**Hand-over after the visit: robot spot welding gun**

The customer builds robot cells for car body plants and fits our guns into them. They need a servo-driven C-type spot welding gun that a robot carries to the panel. They would take about 300 a year. It is a middle-priced product, but a stopped line costs them more than the gun does.

**Welding**
- 5.7 kN tip force, in pulses at 25% duty, in any attitude
- 150 mm opening with new caps, at least 500 mm/s, and 10 mm of cap wear to take up
- 6 kA continuous direct current
- Free throat of at least 300 mm along the electrodes and 320 mm deep, with the gun open or closed

**Size and handling**
- At most 1,350 mm long, 700 mm high and 270 mm wide, without the robot's own cables
- 66 kg with its robot mount; the robot brakes at 4 g
- This order mounts on the gun's side. Other lines want the top, bottom or rear, from the same frame if possible.
- Fitters change guns with a crane.

**What it must fit**
- Robot flange ISO 9409-1-200-6-M12, with a 250 mm rim and a 12 mm dowel
- 16 mm caps to ISO 5821
- Their weld inverter (500 V, 1,000 Hz) and 400 V servo amplifier, both in floor cabinets
- Plant water at 6 bar; every gun is leak-tested at 10 bar

**Surroundings**
Spatter, metal dust and water drips, all day. The drive must be IP65. No weld current may reach the robot.

**Our side**
We machine plate and bar. There is no money for casting patterns or dies at this volume, and heat treatment goes out.

**Design reasoning**

**What the weld force does to the gun**

The 5.7 kN pushes the electrodes apart, and the frame has to close that loop around a deep throat. I set the throat 400 mm long and 360 mm deep. The arm's root then sits with its centre 253 mm below the electrode axis and must hold 5.7 kN × 0.253 m = 1,440 N m. The second case is a side force at the moving cap, when the caps meet a sloping sheet. I take a tenth of the weld force, 570 N. The third is the robot's 4 g stop.

**Drive above, transformer below**

The drive pushes straight along the electrode, so no lever multiplies its load. The transformer could stand behind it in line. But the front of the gun, a 361 mm actuator and a transformer 376 mm long with its terminal box add up to about 1,450 mm, against 1,350 allowed. So the transformer hangs under the actuator, and the gun is 1,222 mm long.

A cast frame would need patterns. Two 12 mm side plates of 6061-T6 do the job instead, bolted to the transformer's sides, whose width sets the 125 mm gap. Two spacer bars and a lifting bar tie them together. The pockets are the same in both faces, so one plate serves left and right. They leave webs of 4 mm, whose stress under the weld force must still be worked out. Rows of holes along the top, bottom and rear edges take the other robot mounts.

**An arm that is also a conductor**

The fixed arm is cut from plate, 50 mm thick, with a lower member 115 mm deep. At the neck just below its heel, 1,940 N m on 84 × 50 mm gives 33 MPa, and the legs beside the water fittings' window in the upright see about 40. Both are low for 6061-T6, whose fatigue strength is about 95 MPa; stiffness sets the depth. I expect the tip to spring about 3 mm, which must be measured. The arm carries the return current itself, which saves a copper bar along it. It is nickel plated for the current joints.

A bent shank of the copper alloy CuCr1Zr brings the fixed cap up to the axis. At the mouth of its bore, 5.7 kN × 140 mm bends a 34.46 mm seat with an 8 mm water bore: 200 MPa. Plain copper, soft enough to bend, would yield. The bar is bent soft and aged afterwards. Its ground seat fades into the 35 mm bar over 10 mm, so no step lies where bending is highest. Two wedge locks hold it.

**Keeping weld current out of the frame**

Insulating only at the robot would leave the frame live, with the actuator and sensors on it. I insulate both poles inside the gun instead.

At the root, 2 mm laminate sheets separate the arm's blocks from the plates. Two 66 mm laminate bosses carry the direct force. Eight laminate sleeves around the M10 screws key the joint against the moment: 1,440 N m over eight sleeves at 62 mm radius is 2.9 kN each, or 44 MPa in shear. That the laminate bears this at every weld isn't shown: the joint needs an endurance test before release, and thicker sleeves if it fails. Without sleeves the moment would rest on friction alone.

On the moving side, a laminate disc passes the rod's thrust to the electrode holder at about 12 MPa. A laminate pad and two sleeves insulate the holder's clamping.

**Force, speed and screw lead**

I buy a roller screw actuator with a hollow-rotor servo motor, brake and encoder built in. With a 10 mm lead, about 3,500 rpm gives the rated 584 mm/s. A 5 mm lead would give only 292. At 80% efficiency, 6.3 kN takes 12.5 N m, which is the motor's peak; a 20 mm lead would double that.

The actuator gives 6,300 N at 25% duty for the 5,700 N needed. With a 100 mm stator it would give 5,800 N, and when the gun points upward, the weight of the moving parts and seal friction can use up those 100 N. I therefore ask for a 110 mm stator, which fits the same housing and adds about 0.25 kg. The actuator has 165 mm of travel: 150 to open, 3 for the arm's spring and 12 for cap wear.

**Guiding the electrode without bending the rod**

The cap stands 378 mm ahead of the rear guide blocks, too far for the rod's own bush to guide. Two size 15 profile rails do it, each with two blocks 50 mm apart. The side force puts 570 × 378 / 50 / 2 = 2.2 kN on a front block, and 2.3 kN with the roll, against a static rating of 9.4 kN.

If the actuator were also bolted rigidly to the plates, any error between it and the rails would bend the rod. It therefore hangs on two 20 mm trunnion pins in bronze bushes and lines itself up in height. Sideways, the carriage finds its place on the rod before its screws, which have play, are tightened. Each trunnion bracket and rail carrier has one dowel in a hole and one in a slot, so nothing is reamed at assembly. The carriage is 7075-T6, for its narrow nose and for the small seat under the rod screw's head.

The lid over the guide stops only what falls. Two 3 mm laminate guards on the carriers' front ends therefore cover the rails toward the weld, and leave a 46 mm gap for the 40 mm holder. The holder is live and stands in that gap at every weld, so spatter caught on metal guards could join it to the frame.

**Current and water to a moving part**

A bought loop of copper foils, 40 × 22 mm with 800 mm² of copper, rolls as the holder moves. At 6 kA it carries 7.5 A/mm². The rigid link to the arm has 880 mm² and carries 6.8. Drilled water ports narrow the conductor to about 435 mm² and the link to about 515, but there the water runs through the copper.

A manifold across the plates feeds three branches: transformer, moving electrode with its conductor, and fixed electrode with its link. The arm's hoses snap into undercut grooves in its sides, clear of the panel. The moving supply hose is clipped at its foot, so only the length above the clip follows the stroke.

**How 300 a year are made**

Plates, arm, carriers, carriage and copper bars are milled from plate and bar. Posts, bosses, sleeves, bushes and barrel are turned, and thin laminate and the guide's lid are routed. The link and the fixed shank are bent, and the shank goes out for ageing. This asks for open pockets, cutter-sized corners and no deep hidden cavities. Rails, shunt, caps, fittings and fasteners are bought.

**Putting it together and taking it off the robot**

Conductor, terminal, link and shunt go on the transformer first. The insulated arm is lowered onto the link, and the plates close from both sides. The rail carriers slide in from the front and the actuator from behind. Carriage, holder, fixed shank, hoses, guards and lid follow.

The 20 mm robot bracket is bolted to the flange alone. The gun then goes on two locating posts, and its four M10 screws stand outside the flange's rim, where a key reaches them. The bracket's tongue covers two of the arm's root screws, so the gun must leave its bracket before the arm comes off. I accept that.

**Check against the brief**

- **Force, 5.7 kN at 25% duty:** to be tested. The margin is 600 N. About 7 kg moves, which takes 70 N when the gun points upward. That leaves 530 N for friction in seals and guide, which must be measured.
- **Opening, 150 mm:** met in nominal sizes, 90 + 60 mm. The nut then touches its rear bumper, so the tolerances of frame and shanks must be summed before release.
- **Speed, 500 mm/s:** met, 584 by rating.
- **Cap wear, 10 mm:** met, 12.
- **Throat, 300 × 320 mm:** met. It is 398 mm long at the body and 335 between the fully advanced holder and the arm, and 360 deep.
- **6 kA continuous:** to be tested. The moving shank and the cap tapers are far thinner than the shunt and depend on their water. The transformer is specified by its 85 kVA only, so its maker must state the continuous current.
- **Size:** met, 1,222 × 624 × 241 mm against 1,350 × 700 × 270.
- **Mass, 66 kg:** missed. I estimate 75 kg; transformer and actuator alone are 27 kg. I see no cheap way to save 9 kg, so I must ask the customer whether the robots can carry 75 kg at 4 g. If not, arm, plates and copper must get lighter, at a cost in stiffness and cooling.
- **4 g:** to be tested. 75 kg gives 2.9 kN at about 138 mm from the flange, or about 2 kN of pull per bracket screw.
- **Flange, caps, inverter and amplifier:** flange and caps are met, with six holes for M12 screws on 200 mm, a 250 mm recess, a 12 mm dowel hole and 16 mm ISO 5821 caps. The voltages and the 1,000 Hz match; the customer must still give both cabinets' current limits and the amplifier's encoder protocol.
- **Side mount and other mounts:** the side mount is met. The plates have the holes for the others, whose brackets are still to be designed.
- **Crane lifting:** met, with an M16 eye rated 700 kg against 75; how level the gun hangs from it is to be tested.
- **IP65 drive:** met by the actuator's rating.
- **Insulation, water flow at 6 bar, and tightness at 10 bar:** to be tested on every gun.
- **Middle price, at 300 a year:** not costed.

Two more weak spots remain. The fixed shank sees 200 MPa at every weld, so its fatigue life needs a test; if it cracks, the bar must get thicker. The guide is still open toward the weld between its guards, where the holder passes, and the blocks' metal scrapers must deal with what gets in there. A trial in spatter has to show that they do, or the gap needs a moving cover.

The model that follows still has the full 75 kg. I won't release it until the customer has answered on the mass.

design.py (build123d, millimetres) builds the pieces and their assembly, and ends with product, the parts list, where each made piece names the folder of its shop programs. Its other words: bodies: what moves as one, the first standing still; joins: how the copies of a body hold; joints: a tree, each at 0 in the pose drawn; flexible: thin and springy; stops: copies that meet at the end of a range; couples: gears, screws, belts and cables; cables: drawn only; order: each copy with the way it comes from, and how far; show: about six seconds of the product at work; stands: false if it is held, hung or bolted down; mounted: what a wall, door or bench holds; slings: cloth or cord fast to two bodies; yearly: how many are made in a year; spec: the ratings, loads, sizes and flows of such a product; drives: what moves each axis; tools: tool points with their payload; unit: two parts of one bought reducer or screw. Part 1 of 3:

FILE: design.py
"""Servo C-type spot welding gun with a deep J arm and a side robot bracket."""

from math import cos, radians, sin, sqrt, tan

from build123d import *


# The moving electrode points along -y. Sizes (y, z) count from the centre of the side opening and from the electrode axis.
# Outlines are lists of (y, z, corner radius); a flat piece lies with y along its x, and z along its y.
SIDES = (-1, 1)
LEAD_IN = 0.5
DRILL_POINT = 140
PRESS_FIT, PIN_FIT, SLIP_FIT = 0.05, 0.03, 0.04  # on the diameter of a hollow spigot, a solid one and a loose one

# Threads: diameter: (pitch, tap drill). Pipe threads to ISO 228.
G18, G14, G38 = 9.73, 13.16, 16.66
THREADS = {4: (0.7, 3.3), 5: (0.8, 4.2), 6: (1, 5), 8: (1.25, 6.8), 10: (1.5, 8.5), 12: (1.75, 10.2), 14: (1.5, 12.5), 16: (2, 14), 24: (1.5, 22.5),
           G18: (0.907, 8.8), G14: (1.337, 11.8), G38: (1.337, 15.25)}
CLEAR = {4: 4.5, 5: 5.5, 6: 6.6, 8: 9, 10: 11, 12: 13.5}
COUNTERBORE = {4: 7.5, 8: 14, 10: 17.5, 12: 20}
WASHERS = {8: (8.4, 16, 1.6), 10: (10.5, 20, 2)}  # ISO 7089: bore, outside, thickness
LARGE_WASHER = (8.4, 24, 2)  # ISO 7093, M8
CONICAL_D, CONICAL_T = 29, 3  # DIN 6908, M12
SOCKET_HEADS = {4: (7, 3), 5: (8.5, 4), 6: (10, 5), 8: (13, 6), 10: (16, 8), 12: (18, 10)}  # ISO 4762: head, key

# Stroke
STROKE, OPENING, SCREW_LEAD = 150, 60, 10
OVERTRAVEL = 15  # past the contact of new caps: 3 for the arm's spring, 12 for cap wear
RETRACT = STROKE - OPENING
WELD_FORCE = 5700
FIXED_TIP_Y = -590
MOVING_TIP_Y = FIXED_TIP_Y + OPENING

# Side plates
PLATE_T, PLATE_GAP, POCKET_DEPTH = 12, 125, 4
INNER = PLATE_GAP / 2
OUTER = INNER + PLATE_T
BODY_Z = -213  # centre of the transformer and of the side opening
MOUNT_ROWS = (BODY_Z + 53, BODY_Z - 53)
NOSE_Y, NOSE_TOP, NOSE_BOTTOM = -272, -182, -322
PLATE_OUTLINE = [(460, -126, 8), (402, -126, 4), (398, -112, 6), (344, -112, 6), (340, -126, 4), (184, -126, 58), (184, -28, 20),
                 (172, 0, 40), (184, 30, 8), (92, 84, 16), (-96, 84, 12), (-134, 54, 50), (-290, 54, 4), (-290, 18, 4),
                 (-123, -4, 14), (-123, -168, 58), (NOSE_Y, NOSE_TOP, 8), (NOSE_Y, NOSE_BOTTOM, 8), (-156, NOSE_BOTTOM, 20),
                 (-120, -338, 30), (-100, -382, 12), (88, -382, 12), (100, -303, 52), (460, -303, 10)]
OPENING_R, KEYHOLE_Z = 71, -322
PLATE_WINDOWS = [
    [(323, -177, 12), (403, -177, 12), (403, -253, 12), (323, -253, 12)],
    [(176, -177, 12), (276, -177, 12), (276, -253, 12), (176, -253, 12)],
    [(102, -177, 14), (131, -177, 14), (131, -253, 14), (102, -253, 14)],
    [(114, 30, 14), (-71, 30, 14), (-71, -131, 14), (114, -10, 18)],
    [(138, -52, 9), (54, -106, 10), (54, -131, 10), (155, -131, 14), (155, -98, 20)]]
PLATE_POCKETS = [  # the same in both faces, so that one plate serves left and right
    [(314, -141, 11), (408, -141, 11), (408, -166, 11), (314, -166, 11)],
    [(314, -266, 12), (408, -266, 12), (408, -293, 12), (314, -293, 12)],
    [(288, -195, 11), (312, -195, 11), (312, -239, 11), (288, -239, 11)],
    [(142, -195, 11), (166, -195, 11), (166, -239, 11), (142, -239, 11)],
    [(284, -136, 10), (284, -166, 8), (134, -166, 8), (134, -141, 8), (165, -141, 22), (165, -96, 20), (145, -42, 7), (174, -36, 7), (174, -136, 66)],
    [(283, -266, 8), (283, -293, 8), (91, -293, 40), (84, -342, 8), (14, -342, 8), (14, -298, 8), (98, -290, 8), (106, -281, 8),
     (150, -281, 6), (150, -266, 6)],
    [(116, -20, 7), (124, -46, 7), (44, -97, 12), (44, -136, 8), (-32, -136, 7), (-32, -117, 7)],
    [(143, 42, 9), (99, 68, 9), (89, 51, 9), (133, 25, 9)],
    [(-81, -42, 8), (-81, -112, 10), (-68, -126, 7), (-111, -146, 8), (-111, -42, 10)],
    [(-104, -222, 8), (-146, -222, 8), (-146, -299, 8), (-122, -299, 8), (-122, -324, 8), (-106, -338, 8), (-83, -338, 8), (-83, -292, 8), (-104, -284, 8)]]
ROW_PITCH, TOP_ROW_Z, BOTTOM_ROW_Z, REAR_ROW_Y = 22, 72, -368, 447  # top, bottom and rear robot mounts
ROW_STEPS = {-3: CLEAR[10], -2: 8, -1: CLEAR[10], 1: CLEAR[10], 2: 8, 3: CLEAR[10]}
LIFTING_BAR = (ROW_PITCH, TOP_ROW_Z)
SPACER_BARS = [(-ROW_PITCH, BOTTOM_ROW_Z), (REAR_ROW_Y, BODY_Z + ROW_PITCH)]
BARS = SPACER_BARS + [LIFTING_BAR]
SIDE_MOUNT_Y = 85
SPARE_HOLES = {CLEAR[10]: [(y, z) for y in (154, 300) for z in (-184, -250)],  # for the 100 kVA transformer
               8: [(-SIDE_MOUNT_Y, -248)]}
CLIP_HOLES, CLIP_W, CLIP_T, CLIP_REACH, CLIP_R = [(-78, -143), (-51, -336)], 15, 2, 15, 6  # hose clips, clear of the flange bolts
SPARE_THREADS = {6: [(296, -135), (322, -134), (-50, -131)],  # for the robot's cable clips
                 10: [(s * SIDE_MOUNT_Y, z) for s in SIDES for z in MOUNT_ROWS],
                 4: [(y, z) for y in (48, -100) for z in (-150, -276)]}
EARTH_STUD, LUG_T, LUG_L, LOCK_T = (426, -140), 1.2, 24, 0.7  # protective earth of the frame
BAR_D, BAR_THREAD_DEPTH = 20, 26
BAR_SPIGOT_D, BAR_SPIGOT_L = 14, 8  # the bars' spigots and the arm's bosses put the two plates in line
EYE_BOSS_D, EYE_BOSS_W, EYE_SEAT = 44, 38, 13

# Robot bracket: ISO 9409-1-200-6-M12, centred on the flange's 250 h8 rim and clocked by its 12 dowel.
# With its posts and block pressed in, it is bolted to the robot first, from its open back. The gun then goes on two locating posts,
# and is held by four screws that stand outside the flange's rim
BRACKET_T, STANDOFF, BRACKET_Z, BRACKET_R, BRACKET_OPENING = 20, 48, -232, 138, 160
FLANGE_PCD, FLANGE_DOWEL_D, FLANGE_RIM_D, FLANGE_RECESS, BRACKET_SINK = 200, 12, 250, 5, 8
TONGUE_Y, TONGUE_TOP, TONGUE_BOTTOM, TONGUE_BLEND = -182, -188, -334, 30
TONGUE_WINDOW = [(-140, -222, 10), (-168, -256, 10), (-140, -298, 10), (-114, -256, 10)]
BLOCK_Y, BLOCK_Z, BLOCK_H, POST_D = -135, (TONGUE_TOP + TONGUE_BOTTOM) / 2, 136, 24
MOUNT_PITCH = MOUNT_ROWS[0] - MOUNT_ROWS[1]
POSTS, EAR_R, POST_SPIGOT_D, POST_SPIGOT_L = list(zip((118, 134), MOUNT_ROWS)), 14, 16, 5
LOCATORS = [(SIDE_MOUNT_Y, -178), (-18, -336)]  # the side mount's dowel holes
LOCATOR_D, LOCATOR_PIN_D, LOCATOR_PIN_L, LOCATOR_SPIGOT_D, LOCATOR_SPIGOT_L = 16, 8, 10, 12, 14
INSERT_THREAD = 14  # steel inserts in the plate on the bracket's side take the bracket's screws, which end 2 short of the inner face
BRACKET_SCREWS = POSTS + [(BLOCK_Y, BLOCK_Z + s * MOUNT_PITCH / 2) for s in SIDES]

# Fixed arm and its insulated root
ARM_T, ROOT_W, ROOT_H, ROOT_R, INSULATOR_T = 50, 116, 138, 8, 2
ROOT = (NOSE_Y + ROOT_W / 2, NOSE_BOTTOM + ROOT_H / 2)
ROOT_REAR, ROOT_TOP = NOSE_Y + ROOT_W, NOSE_BOTTOM + ROOT_H
ROOT_T, ROOT_STEP = 48, NOSE_BOTTOM - 0.5  # the root is faced to this on both sides, down to the step
ROOT_BLOCK_T = INNER - INSULATOR_T - ROOT_T / 2
ROOT_WINDOW, ROOT_POCKETS, ROOT_POCKET_DEPTH, ROOT_POCKET_R = (76, 60), [(102, 60), (60, 84)], 21, 10.5  # for lightness
ROOT_SCREW_PITCH, ROOT_DOWEL_PITCH, ROOT_DOWEL_L = 88, 104, 95
ROOT_SCREWS = [(ROOT[0] + a * ROOT_SCREW_PITCH / 2, ROOT[1] + b * ROOT_SCREW_PITCH / 2) for a in SIDES for b in SIDES]
ROOT_DOWELS = [(ROOT[0], ROOT[1] + s * ROOT_DOWEL_PITCH / 2) for s in SIDES]
BOSS_D, BOSS_SEAT, ROOT_CORE_D, SLEEVE_D, SLEEVE_BORE, SLEEVE_SEAT = 66, 12, 56, 14, 10.5, 8
RETAINER_T, RETAINER_BORE, TAG_PITCH = 8, 62, 96
THROAT_LENGTH, THROAT_DEPTH, UPRIGHT_W, BEAM_H, ARM_TOP, HEEL_Y, HEEL_Z = 400, 360, 90, 115, -140, -196, -338
HEEL_R, HEEL_REAR = 11, -143  # the heel's underside takes the weld current from the link
UPRIGHT_Y = NOSE_Y - THROAT_LENGTH
ARM_BOTTOM = -THROAT_DEPTH - BEAM_H
AXIS_Z = -ARM_BOTTOM
ARM_OUTLINE = [(ROOT_REAR, ROOT_TOP, ROOT_R), (NOSE_Y, ROOT_TOP, ROOT_R), (NOSE_Y, -THROAT_DEPTH, 36), (UPRIGHT_Y, -THROAT_DEPTH, 24),
               (UPRIGHT_Y, ARM_TOP, 3), (UPRIGHT_Y - UPRIGHT_W, ARM_TOP, 3), (UPRIGHT_Y - UPRIGHT_W, ARM_BOTTOM, 80),
               (HEEL_Y, ARM_BOTTOM, 56), (HEEL_Y, HEEL_Z, HEEL_R), (HEEL_REAR, HEEL_Z, 3), (HEEL_REAR, -320, 6), (ROOT_REAR, -300, HEEL_R)]
SHANK_Y, SHANK_D, SHANK_BORE, ARM_BORE = -714, 35, 8, 34.5
SHANK_SEAT_D, SHANK_SEAT_TOP = ARM_BORE - SLIP_FIT, ARM_TOP + 5  # ground, so that the bore's mouth bears the weld force
SHANK_RUN_OUT = 10  # the seat fades into the bar, with no step where the bending is highest
SHANK_BEND_R = 56  # 48 would tear the outer fibre
SHANK_END_Z = HEAD_Z = -240  # the shank stands on the water head's flange, which sets the tip's height
SHANK_PIN_OFFSET, SHANK_PIN_D, SHANK_FLAT_L = 15, 8, 12  # a pin across the arm passes a flat at the shank's end, and aims the tip
SHANK_PIN_PLAY = 0.1  # the shank goes in by hand, and is turned to meet the other cap before the wedges are tightened
SHANK_FLAT = SHANK_PIN_OFFSET - SHANK_PIN_D / 2 - SHANK_PIN_PLAY
SHANK_PIN = (SHANK_Y - SHANK_PIN_OFFSET, SHANK_END_Z + SHANK_FLAT_L / 2)
WINDOW_W, WINDOW_TOP, WINDOW_BOTTOM = 30, -262, -346
GROOVE_Z, GROOVE_R, HEEL_THREAD = -405, 30, 26
GROOVE_W, GROOVE_DEPTH, GROOVE_UNDERCUT = 10, 8.5, 8  # at the floor; the hose snaps in past a mouth of 7.6
WEDGE_D, WEDGE_OFFSET, WEDGE_GAP, WEDGE_SINK, WEDGE_ZS = 22, 23, 4, 8.5, (-166, -206)

# Caps (ISO 5821, 16 x 23) and shanks (ISO 1089); all tapers are 1:10
CAP_D, CAP_L, CAP_FACE, CAP_TAPER_D, CAP_SOCKET, CAP_SEAT, CAP_GAP, TAPER, TAPER_GRIP = 16, 23, 6, 12, 9.5, 8, 2, 0.1, 0.02
NOSE_CONE_L, NOSE_TIP_D = 42, 17
BARREL_D, BARREL_L, BARREL_BORE, COLLAR_D, COLLAR_L = 32, 158, 10, 36, 24
SOCKET_D, SOCKET_L, STRAIGHT_D = 17.8, 20, 18
COLLAR_FLATS, COLLAR_FLATS_L, STRAIGHT_FLATS, STRAIGHT_FLATS_L, STRAIGHT_FLATS_AT = 30, 16, 15, 14, 40  # for two spanners
BARREL_THREAD, BARREL_THREAD_L, RELIEF_D, RELIEF_L = 24, 20, 21.6, 4  # the barrel is screwed home against its shoulder
SPIGOT_D, SPIGOT_L, SPIGOT_GROOVE_D, SPIGOT_SEAL_AT = 20, 34, 16.7, 29.5  # its spigot centres it, and carries the O-ring
TUBE_D, TUBE_WALL, TUBE_L, TUBE_THREAD, TUBE_STUB, TUBE_SEAT = 5, 0.5, 303, 6, 7, 9  # inner water tubes

# Water head under the bent shank
HEAD_D, HEAD_FLANGE_D, HEAD_FLANGE_T, HEAD_L, HEAD_FLAT = 25, 33, 4, 84, 9.5
HEAD_SPIGOT_D, HEAD_SPIGOT_L, SEAL_GROOVE_D, SEAL_GROOVE_W, SEAL_AT = 16, 15, 12.7, 2.7, 9.5
HEAD_SET_Z, HEAD_RETURN_Z, HEAD_CHAMBER_Z, HEAD_SUPPLY_Z = -254, -284, -291, -311

# Actuator, counted along y from its trunnion
TRUNNION_Y, ACTUATOR_W, ACTUATOR_FRONT, ACTUATOR_NOSE, ACTUATOR_REAR = 212, 90, -245, -262, 99
TUBE_END, HEAD_START, HEAD_END = -222, -12, 72
ROD_D, ROD_L, ROD_PILOT_D, ROD_PILOT_L, SCREW_D, NUT_D, NUT_L, NUT_HOME = 32, 201, 20, 3, 20, 42, 42, -22
NUT_END = NUT_HOME - NUT_L - STROKE - OVERTRAVEL
BUMPER_T = 3
ROTOR_POLES = 14  # narrow poles, whose flux the rotor's thin tube can carry
STATOR_D, STATOR_FROM, STATOR_TO, FRONT_BEARING_Y, THRUST_BEARING_Y, BRAKE_Y, ENCODER_Y = 82, -138, -28, -160, 12, 52, 76
SERVO_SOCKET_YS, SERVO_SOCKET_TURN, LEAD_Z = (11, 74), 30, 34
TRUNNION_T, TRUNNION_R, TRUNNION_L, PIN_D, PIN_SEAT, PIN_SINK, BUSH_D, BUSH_FLANGE_D = 16, 36, 92, 20, 6, 8.5, 30, 36
TRUNNION_ROWS = (-20, 20)
TRUNNION_SCREWS = [(y, z) for y in (-46, -79) for z in TRUNNION_ROWS]
TRUNNION_DOWELS = [(-62, z) for z in TRUNNION_ROWS]  # one places the bracket; the other, in a slot, keeps the trunnion level with the guide
SIGNAL_BOX_Y, SIGNAL_BOX_T, SIGNAL_SCREW_Y, SIGNAL_SCREW_Z = 65, 32, 50, 26

# Guide: size 15 profile rails, each against the shoulder of an angle carrier and with two short blocks.
# A side force of 570 N at the cap puts 2.3 kN on a block that is rated 9.4 kN.
RAIL_X, RAIL_Y, RAIL_Z, RAIL_L, RAIL_W, RAIL_H, RAIL_PITCH, RAIL_SINK, RAIL_CAP_T = 36, -170, 24, 260, 15, 12.5, 60, 5.3, 1.1
RAIL_SCREW_YS = [RAIL_Y + k * RAIL_PITCH for k in range(-2, 3)]
BLOCK_W, BLOCK_L, BLOCK_BODY_L, BLOCK_BOTTOM, BLOCK_TOP, BLOCK_PITCH, BLOCK_THREAD, BLOCK_SPREAD = 34, 42, 23, 4.5, 24, 26, 6, 50
CARRIER_T, LEG_T, LEDGE_X, LEDGE_Z, SHOULDER_H, CARRIER_TOP = 8, 14, 27, 12, 3, 78
CARRIER_REAR, CARRIER_FRONT = RAIL_Y + RAIL_L / 2, RAIL_Y - RAIL_L / 2
CARRIER_OUTLINE = [(CARRIER_REAR, LEDGE_Z, 0), (CARRIER_REAR, 36, 4), (-80, 56, 8), (-100, 56, 8), (-112, CARRIER_TOP, 4), (-284, CARRIER_TOP, 6),
                   (CARRIER_FRONT, 54, 4), (CARRIER_FRONT, LEDGE_Z, 0), (-104, LEDGE_Z, 8), (-104, -36, 6), (-78, -36, 6), (-78, LEDGE_Z, 8)]
LEG_SCREWS, CARRIER_SCREWS, CARRIER_DOWELS = [(-91, 0), (-91, -25)], [(-157, 40), (-270, 40)], [(-91, 40), (-240, 40)]
DOWEL_SLOT = (10, 8 + SLIP_FIT)  # the rear dowel places the carrier; the front one only levels it, in a slot along the rail
SHIELD_T, SHIELD_W, SHIELD_L, SHIELD_Y, SHIELD_PITCH = 3, 136, 174, -199, 74
SHIELD_SCREW_X, SHIELD_SCREW_YS, SHIELD_THREAD = INNER - CARRIER_T / 2, [SHIELD_Y + k * SHIELD_PITCH for k in (-1, 0, 1)], 9
GUARD_T, GUARD_INNER = 3, 23  # the guards clear the holder by 3 on each side; their sizes (x, z) count from the electrode axis
GUARD_OUTLINE = [(GUARD_INNER, LEDGE_Z, 4), (SHIELD_W / 2, LEDGE_Z, 4), (SHIELD_W / 2, CARRIER_TOP, 4), (GUARD_INNER, CARRIER_TOP, 4)]
GUARD_SCREWS = [(50, 18), (SHIELD_SCREW_X, 44)]

# Carriage and moving holder
CARRIAGE_Y = TRUNNION_Y + NUT_HOME - NUT_L - ROD_L - RETRACT
CARRIAGE_W, CARRIAGE_L, CARRIAGE_T, RIB_W, FOOT_T, FOOT_Z, GUIDE_AT, ROD_SCREW_SINK = 106, 70, 12, 34, 25, -20, -34, 16
GUIDE_BLOCKS = [(s * RAIL_X, GUIDE_AT + b * BLOCK_SPREAD / 2) for s in SIDES for b in (1, -1)]
DECK_Z = RAIL_Z + BLOCK_TOP
BUS_W, HOLDER_L, HOLDER_TOP, HOLDER_BOTTOM = 40, 92, 26, -46
HOLDER_Y = CARRIAGE_Y - FOOT_T - INSULATOR_T
KEY_W, KEY_H, KEY_PLAY, PAD_FROM = 16, 8, SLIP_FIT, -8  # the holder's key lies in the channel of its pad, and that in the carriage's keyway
KEY_TOP, KEYWAY_W, RIB_L, RIB_Z = HOLDER_TOP + KEY_H, KEY_W + 2 * INSULATOR_T, FOOT_T + INSULATOR_T + HOLDER_L, HOLDER_TOP + INSULATOR_T + 0.5
LIP_Y, LIP_H, LIP_R = -76, 28, 5.5  # lips on holder and conductor keep the shunt's clamp plates from turning
HOLDER_OUTLINE = [(0, 17, 2), (-14, KEY_TOP, 2), (-HOLDER_L, KEY_TOP, 2), (-HOLDER_L, -20, 6), (-83, HOLDER_BOTTOM - LIP_H, 2), (LIP_Y, HOLDER_BOTTOM - LIP_H, 1),
                  (LIP_Y, HOLDER_BOTTOM, LIP_R), (-30, HOLDER_BOTTOM, 8), (0, -18, 6)]
HOLDER_SCREWS, HOLDER_SUPPLY, HOLDER_CHAMBER, HOLDER_RETURN, HOLDER_CLAMP = (-24, -78), -30, -43, -50, -58
HOLDER_SLEEVE_D, HOLDER_SLEEVE_BORE, HOLDER_FLANGE_D, HOLDER_FLANGE_T, WATER_D = 12, 8.5, 26, 4, 6
HOLDER_THREADS = {8: 15, 12: 21, BARREL_THREAD: BARREL_THREAD_L + 1}  # depths
BARREL_Y = HOLDER_Y - HOLDER_L

# Transformer, ISO 22829 frame, counted from the middle of its front face
TRANSFORMER_Y, TRANSFORMER_L, TRANSFORMER_H, TERMINAL_BOX_L = 34, 286, 160, 90
TRANSFORMER_SCREW_YS, TRANSFORMER_PORT, PAD_T, PAD_W, PAD_H, PAD_Z = (28, 264), (28, 66), 20, 60, 72, 42
PAD_SCREW_PITCH, COIL_YS, TURN_YS = (26, 52), (155, 193, 231), (177, 215)
PAD_Y, BOX_REAR = TRANSFORMER_Y - PAD_T, TRANSFORMER_Y + TRANSFORMER_L + TERMINAL_BOX_L
BOX_STUD, SIGNAL_Z, SIGNAL_SOCKET_L = (-6, 38), 56, 16
PLUG_SEAT, PLUG_H, PLUG_L = 10, 19, 26  # angled M12 plug: depth on its socket, height and length of its outlet

TERMINAL_T, TERMINAL_SINK, CONDUCTOR_TOP, CONDUCTOR_T, CONDUCTOR_END = 18, 9, -158, 20, -211
CONDUCTOR_CLAMP, CONDUCTOR_PORT, SUPPORT_Y, SUPPORT_W, SUPPORT_THREAD = -187, -165, -110, 20, 19
BARRIER_T, BARRIER_W, BARRIER_FRONT, BARRIER_NECK = 4, 90, -226, -134
SUPPORT_Z = CONDUCTOR_TOP - CONDUCTOR_T - SUPPORT_W / 2
LOOP_CLIP_X, LOOP_CLIP_Y = -28, SUPPORT_Y - SUPPORT_W / 2  # a clip on the support holds the foot of the moving supply hose clear of the shunt
STRAP_T, SHUNT_Y, LINK_R, LINK_CLAMP_Y, LINK_PORT, CLAMP_L, CLAMP_T = 22, -128, 50, -163, -116, 36, 8
LINK_Y, LINK_Z = PAD_Y - TERMINAL_T - STRAP_T / 2, HEEL_Z - STRAP_T / 2
LINK_RISE, LINK_REACH = BODY_Z - PAD_Z + CLAMP_L / 2 - LINK_Z, LINK_Y - HEEL_Y - HEEL_R - 1
FOILS, FOIL_T = 25, 0.8  # 200 foils of 0.1
SHUNT_R, SHUNT_Z = (HOLDER_BOTTOM - CONDUCTOR_TOP) / 2, (HOLDER_BOTTOM + CONDUCTOR_TOP) / 2

# Manifold: supply on the right, return on the left; counted from the middle of its top face
MANIFOLD_Y, MANIFOLD_TOP, MANIFOLD_L, MANIFOLD_H = 371, -76, 48, 55
GALLERY_Z, GALLERY_L, BRANCH_XS, BRANCH_Z, MAIN_X, MAIN_Z, COOLER_Z = -17, 52, (-45, -16, 16, 45), -11, 28, -25, -31
MANIFOLD_SCREWS, MANIFOLD_SPARES = [(-17, -46), (17, -46)], [(-18, -6), (18, -6)]
# Push-in fittings by thread: stub, across flats, height of an elbow's outlet, length, hose
FITTINGS = {G18: (5.5, 14, 11.5, 22, 8), G14: (8, 17, 14, 26, 10), G38: (9, 22, 16, 32, 14)}

X, Y, Z = Vector(1, 0, 0), Vector(0, 1, 0), Vector(0, 0, 1)
ON_BASE = (Align.CENTER, Align.CENTER, Align.MIN)
HANGING = (Align.CENTER, Align.CENTER, Align.MAX)


def facing(point, out, toward=None):
    """A place at point whose z looks along out."""
    return Plane(point, x_dir=toward, z_dir=out).location


def point_depth(d):
    return d / 2 / tan(radians(DRILL_POINT / 2))


def spun(profile):
    return Solid.revolve(Face(Wire.make_polygon([(r, 0, z) for r, z in profile])), 360, Axis.Z)


class Rounded(BaseSketchObject):
    """A polygon with a radius at each corner."""

    def __init__(self, corners, mode=Mode.ADD):
        face = Face(Wire.make_polygon([(u, v) for u, v, _ in corners]))
        for u, v, r in corners:
            if r:
                face = face.fillet_2d(r, [face.vertices().sort_by_distance((u, v, 0))[0]])
        super().__init__(face if face.normal_at().Z > 0 else -face, mode=mode)


class Drilled(BasePartObject):
    """A blind hole that ends in the drill's point."""

    def __init__(self, d, depth):
        super().__init__(spun([(0, 0), (d / 2, 0), (d / 2, -depth), (0, -depth - point_depth(d))]), mode=Mode.SUBTRACT)


class Tapped(BasePartObject):
    """A blind thread; its tap drill goes two pitches deeper."""

    def __init__(self, d, depth):
        pitch, core = THREADS[d]
        end = depth + 2 * pitch
        super().__init__(spun([(0, 0), (d / 2, 0), (d / 2, -depth), (core / 2, -depth), (core / 2, -end), (0, -end - point_depth(core))]), mode=Mode.SUBTRACT)


class Bored(BasePartObject):
    """A flat-bottomed hole, with a lead-in if it is a seat."""

    def __init__(self, d, depth, lead_in=0):
        mouth = [(d / 2 + lead_in, 0), (d / 2, -lead_in)] if lead_in else [(d / 2, 0)]
        super().__init__(spun([(0, 0), *mouth, (d / 2, -depth), (0, -depth)]), mode=Mode.SUBTRACT)


class Brick(BasePartObject):
    """A box between two values on each axis."""

    def __init__(self, xs, ys, zs, mode=Mode.ADD):
        sizes = [abs(b - a) for a, b in (xs, ys, zs)]
        super().__init__(Solid.make_box(*sizes, Plane((min(xs), min(ys), min(zs)))), mode=mode)


class Ring(BasePartObject):
    """A ring or a disc about the y axis."""

    def __init__(self, outside, bore, y0, y1, mode=Mode.ADD):
        super().__init__(spun([(bore / 2, y0), (outside / 2, y0), (outside / 2, y1), (bore / 2, y1)]), rotation=(-90, 0, 0), mode=mode)


def rims(part, *circles):
    """The round edges of a turned piece with these (diameter, z)."""
    return [e for e in part.edges().filter_by(GeomType.CIRCLE)
            if any(abs(2 * e.radius - d) < 1e-3 and abs(e.arc_center.Z - z) < 1e-3 for d, z in circles)]


def across(y):
    """The plane across the gun at y; extrusions from it run rearward."""
    return Plane((0, y, 0), x_dir=-X, z_dir=Y)


# ---------------------------------------------------------------- frame

def plate_holes():
    """The side plate's plain and tapped holes, by diameter."""
    plain = {d: list(places) for d, places in SPARE_HOLES.items()}
    for k, d in ROW_STEPS.items():
        row = (k * ROW_PITCH, TOP_ROW_Z), (k * ROW_PITCH, BOTTOM_ROW_Z), (REAR_ROW_Y, BODY_Z + k * ROW_PITCH)
        plain[d] += [place for place in row if place not in BARS]
    plain[CLEAR[10]] += TRANSFORMER_SCREWS
    plain[8] += PLATE_DOWELS + LOCATORS
    plain |= {CLEAR[8]: SUPPORT_END + PLATE_SCREWS, CLEAR[6]: CARRIER_SCREWS + MANIFOLD_HOLES, SLEEVE_D: ROOT_SCREWS}
    plain[BAR_SPIGOT_D] = plain.get(BAR_SPIGOT_D, []) + BARS
    return plain, SPARE_THREADS | {6: [*SPARE_THREADS[6], *CLIP_HOLES, EARTH_STUD], INSERT_THREAD: BRACKET_SCREWS}


TRANSFORMER_SCREWS = [(TRANSFORMER_Y + y, z) for y in TRANSFORMER_SCREW_YS for z in MOUNT_ROWS]
FRAME_SCREWS = TRANSFORMER_SCREWS + BARS
SUPPORT_END = [(SUPPORT_Y, SUPPORT_Z)]
PLATE_SCREWS = LEG_SCREWS + [(TRUNNION_Y + y, z) for y, z in TRUNNION_SCREWS]
PLATE_DOWELS = CARRIER_DOWELS + [(TRUNNION_Y + y, z) for y, z in TRUNNION_DOWELS]
MANIFOLD_HOLES = [(MANIFOLD_Y + y, MANIFOLD_TOP + z) for y, z in MANIFOLD_SCREWS]


def plate_blank():
    """The side plate's outline with its windows."""
    with BuildSketch() as blank:
        Rounded(PLATE_OUTLINE)
        for window in PLATE_WINDOWS:
            Rounded(window, mode=Mode.SUBTRACT)
        with Locations((0, BODY_Z)):
            Circle(OPENING_R, mode=Mode.SUBTRACT)
        Rounded([(0, BODY_Z, 0), (-OPENING_R, BODY_Z, 0), (-OPENING_R, KEYHOLE_Z, 10), (0, KEYHOLE_Z, 10)], mode=Mode.SUBTRACT)
        fillet(blank.vertices().sort_by_distance((0, BODY_Z - OPENING_R, 0))[0], 8)
    return blank.sketch


def make_side_plate():
    with BuildPart() as plate:
        extrude(plate_blank(), amount=PLATE_T / 2, both=True)
        with BuildSketch(Plane.XY.offset(PLATE_T / 2 - POCKET_DEPTH), Plane.XY.offset(-PLATE_T / 2)):
            for pocket in PLATE_POCKETS:
                Rounded(pocket)
        extrude(amount=POCKET_DEPTH, mode=Mode.SUBTRACT)
        for holes in plate_holes():
            for d, places in holes.items():
                with Locations(*places):
                    Hole(d / 2)
        with Locations(*[facing((*ROOT, s * PLATE_T / 2), s * Z) for s in SIDES]):
            Bored(BOSS_D, PLATE_T, LEAD_IN)
    return plate.part


def make_spacer_bar():
    spigot_d, end = BAR_SPIGOT_D - SLIP_FIT, INNER + BAR_SPIGOT_L
    with BuildPart() as bar:
        Cylinder(BAR_D / 2, PLATE_GAP)
        Cylinder(spigot_d / 2, 2 * end)
        chamfer(rims(bar.part, *[(spigot_d, s * end) for s in SIDES]), LEAD_IN)
        with Locations(*[facing(s * end * Z, s * Z) for s in SIDES]):
            Tapped(10, BAR_THREAD_DEPTH)
    return bar.part


def make_lifting_bar():
    with BuildPart() as bar:
        add(make_spacer_bar())
        Cylinder(EYE_BOSS_D / 2, EYE_BOSS_W)
        chamfer(rims(bar.part, *[(EYE_BOSS_D, s * EYE_BOSS_W / 2) for s in SIDES]), LEAD_IN)
        split(bisect_by=Plane((0, EYE_SEAT, 0), z_dir=Y), keep=Keep.BOTTOM)
        with Locations(facing(EYE_SEAT * Y, Y)):
            Hole(16 / 2)
    return bar.part


def bracket_blank():
    with BuildSketch() as blank:
        with Locations((0, BRACKET_Z)):
            Circle(BRACKET_R)
        Rounded([(0, TONGUE_TOP, 0), (TONGUE_Y, TONGUE_TOP, 12), (TONGUE_Y, TONGUE_BOTTOM, 12), (0, TONGUE_BOTTOM, 0)])
        for z in (TONGUE_TOP, TONGUE_BOTTOM):
            fillet(blank.vertices().sort_by_distance((-sqrt(BRACKET_R ** 2 - (z - BRACKET_Z) ** 2), z, 0))[0], TONGUE_BLEND)
        with Locations(*POSTS):
            Circle(EAR_R)
        fillet([v for v in blank.vertices() if any((Vector(v) - post).length < EAR_R + 0.01 for post in POSTS)
                and abs((Vector(v) - (0, BRACKET_Z)).length - BRACKET_R) < 0.01], TONGUE_BLEND)
        with Locations((0, BRACKET_Z)):
            Circle(BRACKET_OPENING / 2, mode=Mode.SUBTRACT)
        Rounded(TONGUE_WINDOW, mode=Mode.SUBTRACT)
    return blank.sketch


def make_robot_bracket():
    with BuildPart() as bracket:
        extrude(bracket_blank(), amount=-BRACKET_T)
        with Locations((0, BRACKET_Z)):
            Bored(FLANGE_RIM_D, FLANGE_RECESS, LEAD_IN)
            with PolarLocations(FLANGE_PCD / 2, 6):
                Hole(CLEAR[12] / 2)
            with Locations((0, FLANGE_PCD / 2)):
                Hole(FLANGE_DOWEL_D / 2)
        with Locations(*LOCATORS):
            Hole(LOCATOR_SPIGOT_D / 2)
        with Locations(*BRACKET_SCREWS):
            CounterBoreHole(CLEAR[10] / 2, COUNTERBORE[10] / 2, BRACKET_SINK)
        with Locations(*[facing((*place, -BRACKET_T), -Z) for place in BRACKET_SCREWS]):
            Bored(POST_SPIGOT_D, POST_SPIGOT_L + 0.5, LEAD_IN)
    return bracket.part


def make_bracket_block():
    spigot_d, top = POST_SPIGOT_D + PRESS_FIT, STANDOFF + POST_SPIGOT_L
    with BuildPart() as block:
        with BuildSketch():
            RectangleRounded(POST_D, BLOCK_H, 4)
        extrude(amount=STANDOFF)
        with GridLocations(0, MOUNT_PITCH, 1, 2):
            Cylinder(spigot_d / 2, top, align=ON_BASE)
            Hole(CLEAR[10] / 2)
        chamfer(rims(block.part, (spigot_d, top)), LEAD_IN)
    return block.part


def make_bracket_post():
    spigot_d, top = POST_SPIGOT_D + PRESS_FIT, STANDOFF + POST_SPIGOT_L
    with BuildPart() as post:
        Cylinder(POST_D / 2, STANDOFF, align=ON_BASE)
        Cylinder(spigot_d / 2, top, align=ON_BASE)
        chamfer(rims(post.part, (POST_D, 0), (spigot_d, top)), LEAD_IN)
        Hole(CLEAR[10] / 2)
    return post.part


def make_locating_post():
    """Its pin enters a dowel hole of the side plate; its shoulder stays off the plate, which bears on posts and block."""
    pin_d, spigot_d, top = LOCATOR_PIN_D - 0.02, LOCATOR_SPIGOT_D + PIN_FIT, STANDOFF + LOCATOR_SPIGOT_L
    with BuildPart() as post:
        Cylinder(pin_d / 2, 2 * LOCATOR_PIN_L)
        with Locations((0, 0, STANDOFF)):
            Cylinder(LOCATOR_D / 2, STANDOFF - 0.5, align=HANGING)
            Cylinder(spigot_d / 2, LOCATOR_SPIGOT_L, align=ON_BASE)
        chamfer(rims(post.part, (pin_d, -LOCATOR_PIN_L), (spigot_d, top)), 2 * LEAD_IN)
    return post.part


# ---------------------------------------------------------------- fixed arm

def groove_line():
    """The middle of the hose groove in each side of the arm."""
    with BuildLine() as line:
        FilletPolyline((SHANK_Y, WINDOW_BOTTOM + WINDOW_W / 2), (SHANK_Y, GROOVE_Z), (HEEL_Y + GROOVE_W, GROOVE_Z), radius=GROOVE_R)
    return line.wire()


def make_fixed_arm():
    with BuildPart() as arm:
        with BuildSketch():
            Rounded(ARM_OUTLINE)
            with Locations((SHANK_Y, (WINDOW_TOP + WINDOW_BOTTOM) / 2)):
                SlotOverall(WINDOW_TOP - WINDOW_BOTTOM, WINDOW_W, rotation=90, mode=Mode.SUBTRACT)
            with Locations(ROOT):
                RectangleRounded(*ROOT_WINDOW, ROOT_POCKET_R, mode=Mode.SUBTRACT)
        extrude(amount=ARM_T / 2, both=True)
        line = groove_line()
        for s in SIDES:
            Brick((NOSE_Y - 1, HEEL_REAR + 1), (ROOT_STEP, ROOT_TOP + 1), (s * ROOT_T / 2, s * ARM_T), mode=Mode.SUBTRACT)
            with BuildSketch(Plane(line @ 0 + s * (ARM_T - GROOVE_DEPTH) / 2 * Z, x_dir=X, z_dir=-s * Y)):
                Trapezoid(GROOVE_W, GROOVE_DEPTH, 90 - GROOVE_UNDERCUT)
            sweep(path=line, mode=Mode.SUBTRACT)
        with Locations(*ROOT_SCREWS, *ROOT_DOWELS):  # M10 threads and dowel holes
            Hole(10 / 2)
        with Locations(SHANK_PIN):
            Hole(SHANK_PIN_D / 2)
        with Locations(*[facing((SHANK_Y - WEDGE_OFFSET, z, s * ARM_T / 2), s * Z) for z in WEDGE_ZS for s in SIDES]):
            Bored(WEDGE_D, ARM_T, LEAD_IN)
        with Locations(facing((SHANK_Y, ARM_TOP, 0), Y)):
            Bored(ARM_BORE, ARM_TOP - HEAD_Z + HEAD_FLANGE_T, LEAD_IN)
            Bored(HEAD_D, ARM_TOP - WINDOW_TOP + WINDOW_W / 2)
        with Locations((SHANK_Y, HEAD_SET_Z, ARM_T / 2)):  # M5 thread
            Bored(5, ARM_T / 2)
        with Locations(facing((LINK_CLAMP_Y, HEEL_Z, 0), -Y)):
            Tapped(12, HEEL_THREAD)
    return arm.part


def root_pocket():
    with BuildSketch(mode=Mode.PRIVATE) as pocket:
        for sides in ROOT_POCKETS:
            RectangleRounded(*sides, ROOT_POCKET_R)
    return pocket.sketch


def make_root_block():
    with BuildPart() as block:
        with BuildSketch():
            RectangleRounded(ROOT_W, ROOT_H, ROOT_R)
        extrude(amount=-ROOT_BLOCK_T)
        Bored(BOSS_D, BOSS_SEAT, LEAD_IN)
        Hole(ROOT_CORE_D / 2)
        extrude(Plane.XY.offset(-ROOT_BLOCK_T) * root_pocket(), amount=ROOT_POCKET_DEPTH, dir=Z, mode=Mode.SUBTRACT)
        with GridLocations(ROOT_SCREW_PITCH, ROOT_SCREW_PITCH, 2, 2):
            Bored(SLEEVE_D, SLEEVE_SEAT, LEAD_IN)
            Hole(CLEAR[10] / 2)
        with GridLocations(0, ROOT_DOWEL_PITCH, 1, 2):
            Hole(10 / 2)
    return block.part


def insulator(height):
    with BuildPart() as sheet:
        with BuildSketch():
            RectangleRounded(ROOT_W + 4, height + 4, ROOT_R + 2)
            Circle(BOSS_D / 2 + 0.25, mode=Mode.SUBTRACT)
            with GridLocations(ROOT_SCREW_PITCH, ROOT_SCREW_PITCH, 2, 2):
                Circle(SLEEVE_D / 2 + 0.25, mode=Mode.SUBTRACT)
        extrude(amount=INSULATOR_T)
    return sheet.part


def make_inner_insulator():
    return insulator(ROOT_H)


def make_outer_insulator():
    return insulator(ROOT_W)


def make_retainer():
    with BuildPart() as retainer:
        with BuildSketch():
            RectangleRounded(ROOT_W, ROOT_W, ROOT_R)
            Circle(RETAINER_BORE / 2, mode=Mode.SUBTRACT)
        extrude(amount=RETAINER_T)
        with GridLocations(ROOT_SCREW_PITCH, ROOT_SCREW_PITCH, 2, 2):
            Hole(CLEAR[10] / 2)
        with GridLocations(TAG_PITCH, 0, 2, 1):  # M4 threads for the rating plate
            Hole(4 / 2)
    return retainer.part


def make_arm_boss():
    """Carries the weld force from the root block into the side plate, and insulates them."""
    d, face_d, shoulder = BOSS_D - 0.08, RETAINER_BORE - 0.4, BOSS_SEAT + PLATE_T + 2 * INSULATOR_T - 0.4
    with BuildPart() as boss:
        Cylinder(d / 2, shoulder, align=ON_BASE)
        Cylinder(face_d / 2, shoulder + RETAINER_T, align=ON_BASE)
        chamfer(rims(boss.part, (d, 0), (face_d, shoulder + RETAINER_T)), LEAD_IN)
    return boss.part


def make_screw_sleeve():
    """Insulates a root screw, and keys the root block to the side plate against the weld force's moment."""
    d, length = SLEEVE_D - 0.08, SLEEVE_SEAT + PLATE_T + 2 * INSULATOR_T - 0.4
    with BuildPart() as sleeve:
        Cylinder(d / 2, length, align=ON_BASE)
        chamfer(sleeve.edges().filter_by(GeomType.CIRCLE), LEAD_IN)
        Hole(SLEEVE_BORE / 2)
    return sleeve.part


def cap_taper(mouth):
    """Half the outline of the taper that goes into a cap whose mouth lies at that length."""
    return [((CAP_TAPER_D + TAPER_GRIP - TAPER * z) / 2, mouth + z) for z in (-CAP_GAP, CAP_SEAT)]


BENT_MOUTH = FIXED_TIP_Y - CAP_L - SHANK_Y
NOSE_PROFILE = [(SHANK_D / 2, BENT_MOUTH - CAP_GAP - NOSE_CONE_L), (NOSE_TIP_D / 2, BENT_MOUTH - CAP_GAP), *cap_taper(BENT_MOUTH)]
SEAT_PROFILE = [(SHANK_SEAT_D / 2, SHANK_END_Z), (SHANK_SEAT_D / 2, SHANK_SEAT_TOP), (SHANK_D / 2, SHANK_SEAT_TOP + SHANK_RUN_OUT)]


def shank_line(start_z, end_y):
    with BuildLine() as line:
        FilletPolyline((0, 0, start_z), (0, 0, 0), (0, end_y, 0), radius=SHANK_BEND_R)
    return line.wire()


def make_bent_shank():
    (_, cone_y), (_, end_y) = NOSE_PROFILE[0], NOSE_PROFILE[-1]
    with BuildPart() as shank:
        with BuildSketch(Plane.XY.offset(SHANK_END_Z)):
            Circle(SHANK_D / 2)
            Circle(SHANK_BORE / 2, mode=Mode.SUBTRACT)
        sweep(path=shank_line(SHANK_END_Z, cone_y))
        with BuildSketch():
            Polygon((SHANK_BORE / 2, cone_y), *NOSE_PROFILE, (SHANK_BORE / 2, end_y), align=None)
        revolve(axis=Axis.Y)
        with BuildSketch(Plane.YZ):
            Polygon(*SEAT_PROFILE, (SHANK_D, SHANK_SEAT_TOP), (SHANK_D, SHANK_END_Z), align=None)
        revolve(axis=Axis.Z, mode=Mode.SUBTRACT)
        Brick((-SHANK_D, SHANK_D), (-SHANK_FLAT, -SHANK_D), (SHANK_END_Z, SHANK_END_Z + SHANK_FLAT_L), mode=Mode.SUBTRACT)
        chamfer(shank.faces().sort_by(Axis.Z)[0].outer_wire().edges(), LEAD_IN)
        with Locations(facing(SHANK_END_Z * Z, -Z)):
            Bored(HEAD_SPIGOT_D, HEAD_SPIGOT_L + 2, LEAD_IN)
    return shank.part


def wedge(thread):
    """One half of a wedge lock; its ramp has the shank's radius."""
    d = WEDGE_D - 0.1
    with BuildPart() as peg:
        with Locations((0, 0, WEDGE_GAP)):
            Cylinder(d / 2, ARM_T / 2 - WEDGE_GAP, align=ON_BASE)
        chamfer(peg.edges().filter_by(GeomType.CIRCLE), LEAD_IN)
        with Locations((0, 0, ARM_T / 2)):
            if thread:
                Hole(8 / 2)
            else:
                CounterBoreHole(CLEAR[8] / 2, COUNTERBORE[8] / 2, WEDGE_SINK)
        with Locations(facing(WEDGE_OFFSET * X, Y)):
            Cylinder(SHANK_SEAT_D / 2, 2 * WEDGE_D, mode=Mode.SUBTRACT)
    return peg.part


def make_wedge():
    return wedge(thread=False)


def make_wedge_nut():
    return wedge(thread=True)


def make_water_head():
    """Feeds the inner tube from the right, and takes the return from around it on the left."""
    body_d, spigot_d = HEAD_D - 0.3, HEAD_SPIGOT_D - 0.1
    with BuildPart() as head:
        Cylinder(spigot_d / 2, HEAD_SPIGOT_L, align=ON_BASE)
        Cylinder(HEAD_FLANGE_D / 2, HEAD_FLANGE_T, align=HANGING)
        Cylinder(body_d / 2, HEAD_L, align=HANGING)
        chamfer(rims(head.part, (spigot_d, HEAD_SPIGOT_L), (body_d, -HEAD_L)), LEAD_IN)
        with BuildSketch(Plane.XY.offset(SEAL_AT)):
            Circle(HEAD_SPIGOT_D / 2)
            Circle(SEAL_GROOVE_D / 2, mode=Mode.SUBTRACT)
        extrude(amount=SEAL_GROOVE_W / 2, both=True, mode=Mode.SUBTRACT)
        for s in SIDES:
            Brick((s * HEAD_FLAT, s * HEAD_D), (-HEAD_D, HEAD_D), (-2 * HEAD_FLANGE_T, -HEAD_L), mode=Mode.SUBTRACT)
        with Locations((0, 0, HEAD_SPIGOT_L)):
            Bored(SHANK_BORE, HEAD_Z + HEAD_SPIGOT_L - HEAD_CHAMBER_Z)
        with Locations((0, 0, HEAD_CHAMBER_Z - HEAD_Z)):
            Bored(TUBE_THREAD, TUBE_SEAT)
            Drilled(THREADS[TUBE_THREAD][1], HEAD_CHAMBER_Z - HEAD_SUPPLY_Z)
        with Locations(*[facing((s * HEAD_FLAT, 0, z - HEAD_Z), s * X) for s, z in zip(SIDES, (HEAD_RETURN_Z, HEAD_SUPPLY_Z))]):
            Tapped(G18, 7)
    return head.part


# ---------------------------------------------------------------- actuator mount and guide

def dowel_slot(dowels):
    """The slot for the second of two dowels; it points at the first."""
    first, second = map(Vector, dowels)
    with BuildSketch(mode=Mode.PRIVATE) as slot:
        with Locations(second):
            SlotOverall(*DOWEL_SLOT, rotation=X.get_angle(second - first))
    return slot.sketch


def make_trunnion_bracket():
    with BuildPart() as bracket:
        with BuildSketch():
            Circle(TRUNNION_R)
            Rounded([(0, TRUNNION_R, 0), (-TRUNNION_L, TRUNNION_R, 10), (-TRUNNION_L, -TRUNNION_R, 10), (0, -TRUNNION_R, 0)])
        extrude(amount=TRUNNION_T)
        with Locations(facing((0, 0, 0), -Z)):
            Bored(BUSH_D, TRUNNION_T, LEAD_IN)
        with Locations(*TRUNNION_SCREWS, TRUNNION_DOWELS[0]):  # M8 threads and a dowel hole
            Hole(8 / 2)
        extrude(dowel_slot(TRUNNION_DOWELS), amount=TRUNNION_T, dir=Z, mode=Mode.SUBTRACT)
    return bracket.part


def make_trunnion_bush():
    d, flange_t = BUSH_D + PRESS_FIT, INNER - TRUNNION_T - ACTUATOR_W / 2 - 0.1
    with BuildPart() as bush:
        Cylinder(d / 2, TRUNNION_T, align=ON_BASE)
        Cylinder(BUSH_FLANGE_D / 2, flange_t, align=HANGING)
        Hole(PIN_D / 2)
        chamfer(rims(bush.part, (d, TRUNNION_T), (PIN_D, TRUNNION_T)), LEAD_IN)
    return bush.part


def make_trunnion_pin():
    with BuildPart() as pin:
        Cylinder(PIN_D / 2 - 0.025, INNER - ACTUATOR_W / 2 + PIN_SEAT, align=HANGING)
        chamfer(pin.edges().filter_by(GeomType.CIRCLE), LEAD_IN)
        CounterBoreHole(CLEAR[8] / 2, COUNTERBORE[8] / 2, PIN_SINK)
    return pin.part


def make_left_carrier():
    with BuildPart() as carrier:
        with BuildSketch() as web:
            Rounded(CARRIER_OUTLINE)
        extrude(amount=CARRIER_T)
        leg = split(web.sketch, Plane((0, LEDGE_Z, 0), z_dir=Y), keep=Keep.BOTTOM, mode=Mode.PRIVATE)
        extrude(leg, amount=LEG_T, dir=Z)
        Brick((CARRIER_FRONT, CARRIER_REAR), (LEDGE_Z, RAIL_Z), (0, INNER - LEDGE_X))
        Brick((CARRIER_FRONT, CARRIER_REAR), (RAIL_Z, RAIL_Z + SHOULDER_H), (0, INNER - RAIL_X - RAIL_W / 2))
        with Locations(*LEG_SCREWS, CARRIER_DOWELS[0]):  # M8 threads and the rear dowel's hole
            Hole(8 / 2)
        extrude(dowel_slot(CARRIER_DOWELS), amount=CARRIER_T, dir=Z, mode=Mode.SUBTRACT)
        with Locations(*CARRIER_SCREWS):  # M6 threads
            Hole(6 / 2)
        with Locations(*[facing((y, RAIL_Z, INNER - RAIL_X), Y) for y in RAIL_SCREW_YS]):  # M4 threads
            Bored(4, RAIL_Z - LEDGE_Z)
        with Locations(*[facing((y, CARRIER_TOP, CARRIER_T / 2), Y) for y in SHIELD_SCREW_YS]):
            Tapped(4, SHIELD_THREAD)
        with Locations(*[facing((CARRIER_FRONT, z, INNER - x), -X) for x, z in GUARD_SCREWS]):
            Tapped(4, SHIELD_THREAD)
    return carrier.part


def make_right_carrier():
    with BuildPart() as carrier:
        add(make_left_carrier())
        mirror(about=Plane.XY, mode=Mode.REPLACE)
    return carrier.part


def make_shield():
    """Keeps falling spatter and dust out of the guide."""
    with BuildPart() as shield:
        with BuildSketch():
            RectangleRounded(SHIELD_W, SHIELD_L, 5)
        extrude(amount=SHIELD_T)
        with GridLocations(2 * SHIELD_SCREW_X, SHIELD_PITCH, 2, 3):
            Hole(CLEAR[4] / 2)
    return shield.part


def make_guard():
    """Keeps spatter from the weld off a rail, and insulates, as the live holder passes close by; turned over, it serves the other side. What passes beside the holder is left to the blocks' scrapers."""
    with BuildPart() as guard:
        with BuildSketch():
            Rounded(GUARD_OUTLINE)
        extrude(amount=GUARD_T)
        with Locations(*GUARD_SCREWS):
            Hole(CLEAR[4] / 2)
    return guard.part


# ---------------------------------------------------------------- moving electrode

GUIDE_SCREWS = [(x + a * BLOCK_PITCH / 2, y) for x, y in GUIDE_BLOCKS for a in SIDES]


def keyway():
    """Its mouth is flared, to lead the holder in from the front."""
    half = [(KEYWAY_W / 2, -FOOT_T - 1, 8.5), (KEYWAY_W / 2, 3 - RIB_L, 0), (KEYWAY_W / 2 + 1, -RIB_L, 0), (KEYWAY_W / 2 + 1, -RIB_L - KEYWAY_W, 0)]
    with BuildSketch(mode=Mode.PRIVATE) as way:
        Rounded(half + [(-x, y, r) for x, y, r in reversed(half)])
    return way.sketch


def deck():
    """The plate on the four guide blocks, with the nose that reaches over the holder."""
    half = [(CARRIAGE_W / 2, 0, 4), (CARRIAGE_W / 2, -CARRIAGE_L, 4), (RIB_W / 2, -CARRIAGE_L, 10.5), (RIB_W / 2, -RIB_L, 0)]
    with BuildSketch(mode=Mode.PRIVATE) as outline:
        Rounded(half + [(-x, y, r) for x, y, r in reversed(half)])
    return outline.sketch

def make_carriage():
    with BuildPart() as carriage:
        extrude(Plane.XY.offset(DECK_Z) * deck(), amount=CARRIAGE_T, dir=Z)
        Brick((-RIB_W / 2, RIB_W / 2), (0, -RIB_L), (RIB_Z, DECK_Z))
        Brick((-RIB_W / 2, RIB_W / 2), (0, -FOOT_T), (FOOT_Z, DECK_Z))
        extrude(keyway(), amount=KEY_TOP + INSULATOR_T, dir=Z, mode=Mode.SUBTRACT)
        with Locations(*GUIDE_SCREWS):
            Hole(CLEAR[4] / 2)
        with Locations(*[(0, HOLDER_Y + y - CARRIAGE_Y) for y in HOLDER_SCREWS]):
            Hole(HOLDER_SLEEVE_D / 2)
        with Locations(facing(-FOOT_T * Y, -Y)):
            Bored(COUNTERBORE[12], ROD_SCREW_SINK, LEAD_IN)
            Bored(CLEAR[12], FOOT_T)
        with Locations(facing((0, 0, 0), Y)):
            Bored(ROD_PILOT_D, ROD_PILOT_L, LEAD_IN)
    return carriage.part


def make_thrust_disc():
    """Passes the rod's force to the holder, and insulates them."""
    d = COUNTERBORE[12] - 0.2
    with BuildPart() as disc:
        Cylinder(ROD_D / 2, INSULATOR_T, align=ON_BASE)
        Cylinder(d / 2, ROD_PILOT_L, align=HANGING)
        chamfer(rims(disc.part, (d, -ROD_PILOT_L)), LEAD_IN)
    return disc.part


def make_holder_pad():
    """A hat section: its crown is clamped, its flanks aim the electrode, and its brim keeps spatter from bridging the gap."""
    ys = (PAD_FROM, -HOLDER_L - 2)
    with BuildPart() as pad:
        Brick((-BUS_W / 2, BUS_W / 2), ys, (0.2, INSULATOR_T))
        Brick(((KEY_PLAY - KEYWAY_W) / 2, (KEYWAY_W - KEY_PLAY) / 2), ys, (0.2, KEY_H + INSULATOR_T))
        Brick((-KEY_W / 2, KEY_W / 2), ys, (0, KEY_H), mode=Mode.SUBTRACT)
        with Locations(*[(0, y) for y in HOLDER_SCREWS]):
            Hole(CLEAR[8] / 2)
    return pad.part


def make_holder_sleeve():
    d, length = HOLDER_SLEEVE_D - 0.2, DECK_Z + CARRIAGE_T - KEY_TOP - INSULATOR_T - 0.5
    with BuildPart() as sleeve:
        Cylinder(HOLDER_FLANGE_D / 2, HOLDER_FLANGE_T, align=ON_BASE)
        Cylinder(d / 2, length, align=HANGING)
        chamfer(rims(sleeve.part, (d, -length)), LEAD_IN)
        Hole(HOLDER_SLEEVE_BORE / 2)
    return sleeve.part


def make_holder():
    pitch, core = THREADS[BARREL_THREAD]
    seat = HOLDER_THREADS[BARREL_THREAD] + 2 * pitch
    with BuildPart() as holder:
        with BuildSketch():
            Rounded(HOLDER_OUTLINE)
        extrude(amount=BUS_W / 2, both=True)
        for s in SIDES:
            Brick((0, -HOLDER_L), (HOLDER_TOP, KEY_TOP), (s * (KEY_W - KEY_PLAY) / 2, s * BUS_W), mode=Mode.SUBTRACT)
        with Locations(facing(-HOLDER_L * X, -X)):
            Bored(BARREL_THREAD, HOLDER_THREADS[BARREL_THREAD])
            Bored(core, seat)
            Bored(BARREL_BORE, HOLDER_L + HOLDER_CHAMBER)
        with Locations(facing((seat - HOLDER_L) * X, -X)):
            Bored(SPIGOT_D, SPIGOT_L + 0.5 - seat, LEAD_IN)
        with Locations(facing(HOLDER_CHAMBER * X, -X)):
            Bored(TUBE_THREAD, TUBE_SEAT)
            Drilled(THREADS[TUBE_THREAD][1], HOLDER_SUPPLY - HOLDER_CHAMBER)
        with Locations(*[facing((y, 0, s * BUS_W / 2), s * Z) for s, y in zip(SIDES, (HOLDER_SUPPLY, HOLDER_RETURN))]):
            Tapped(G18, 7)
            Drilled(WATER_D, BUS_W / 2)
        with Locations(*[facing((y, KEY_TOP, 0), Y) for y in HOLDER_SCREWS]):
            Tapped(8, HOLDER_THREADS[8])
        with Locations(facing((HOLDER_CLAMP, HOLDER_BOTTOM, 0), -Y)):
            Tapped(12, HOLDER_THREADS[12])
    return holder.part


def make_barrel():
    spigot_d, depth = SPIGOT_D - SLIP_FIT, SOCKET_L + 2
    with BuildPart() as barrel:
        Cylinder(spigot_d / 2, SPIGOT_L, align=HANGING)
        Cylinder(RELIEF_D / 2, RELIEF_L, align=HANGING)
        Cylinder(BARREL_D / 2, BARREL_L, align=ON_BASE)
        with Locations((0, 0, -RELIEF_L)):  # M24 x 1.5
            Cylinder(BARREL_THREAD / 2, BARREL_THREAD_L - RELIEF_L, align=HANGING)
        with BuildSketch(Plane.XY.offset(-SPIGOT_SEAL_AT)):
            Circle(SPIGOT_D / 2)
            Circle(SPIGOT_GROOVE_D / 2, mode=Mode.SUBTRACT)
        extrude(amount=SEAL_GROOVE_W / 2, both=True, mode=Mode.SUBTRACT)
        with Locations((0, 0, BARREL_L)):
            Cylinder(COLLAR_D / 2, COLLAR_L, align=HANGING)
            Cone((SOCKET_D - TAPER * depth) / 2, SOCKET_D / 2, depth, align=HANGING, mode=Mode.SUBTRACT)
        Hole(BARREL_BORE / 2)
        chamfer(rims(barrel.part, (COLLAR_D, BARREL_L)), 2)
        chamfer(rims(barrel.part, (BARREL_THREAD, -BARREL_THREAD_L)), 1.2)
        chamfer(rims(barrel.part, (spigot_d, -SPIGOT_L), (COLLAR_D, BARREL_L - COLLAR_L)), LEAD_IN)
        for s in SIDES:
            Brick((s * COLLAR_FLATS / 2, s * COLLAR_D), (-COLLAR_D, COLLAR_D), (BARREL_L - COLLAR_FLATS_L, BARREL_L), mode=Mode.SUBTRACT)
    return barrel.part


STRAIGHT_Y = BARREL_Y - BARREL_L


def make_straight_shank():
    mouth, seat_d = STRAIGHT_Y - MOVING_TIP_Y - CAP_L, SOCKET_D + TAPER_GRIP
    with BuildPart() as shank:
        with BuildSketch(Plane.XZ):
            Polygon((0, -SOCKET_L), ((seat_d - TAPER * SOCKET_L) / 2, -SOCKET_L), (STRAIGHT_D / 2, (STRAIGHT_D - seat_d) / TAPER),
                    (STRAIGHT_D / 2, mouth - CAP_D), (CAP_D / 2, mouth - CAP_GAP), *cap_taper(mouth), (0, mouth + CAP_SEAT), align=None)
        revolve(axis=Axis.Z)
        Hole(SHANK_BORE / 2)
        for s in SIDES:
            Brick((s * STRAIGHT_FLATS / 2, s * STRAIGHT_D), (-STRAIGHT_D, STRAIGHT_D), (STRAIGHT_FLATS_AT, STRAIGHT_FLATS_AT + STRAIGHT_FLATS_L), mode=Mode.SUBTRACT)
    return shank.part


# ---------------------------------------------------------------- secondary circuit and water

def make_conductor():
    """Reaches from the upper pad to the shunt, and is cooled beside the shunt's clamp."""
    pad_top, foot_y, bottom = BODY_Z + PAD_Z + PAD_H / 2, PAD_Y - TERMINAL_T, CONDUCTOR_TOP - CONDUCTOR_T
    lip_y, lip_z = CONDUCTOR_CLAMP - CLAMP_L / 2, CONDUCTOR_TOP + LIP_H
    with BuildPart() as conductor:
        with BuildSketch():
            Rounded([(PAD_Y, pad_top, 0), (foot_y, pad_top, 2), (foot_y, CONDUCTOR_TOP, 6.5), (lip_y, CONDUCTOR_TOP, LIP_R), (lip_y, lip_z, 1),
                     (CONDUCTOR_END, lip_z, 2), (CONDUCTOR_END, bottom, 2), (foot_y, bottom, 6.5), (foot_y, pad_top - PAD_H, 2), (PAD_Y, pad_top - PAD_H, 0)])
        extrude(amount=BUS_W / 2, both=True)
        with Locations(facing((foot_y, BODY_Z + PAD_Z, 0), -X, Z)):
            with GridLocations(*PAD_SCREW_PITCH, 2, 2):
                Bored(CLEAR[8], TERMINAL_T)
        with Locations((CONDUCTOR_PORT, CONDUCTOR_TOP - CONDUCTOR_T / 2)):
            Hole(THREADS[G18][1] / 2)
        with Locations(*[facing((CONDUCTOR_PORT, CONDUCTOR_TOP - CONDUCTOR_T / 2, s * BUS_W / 2), s * Z) for s in SIDES]):
            Bored(G18, 7)
        for y, thread in ((CONDUCTOR_CLAMP, 12), (SUPPORT_Y, 8)):
            with Locations(facing((y, CONDUCTOR_TOP, 0), Y)):
                Bored(thread, CONDUCTOR_T)
    return conductor.part
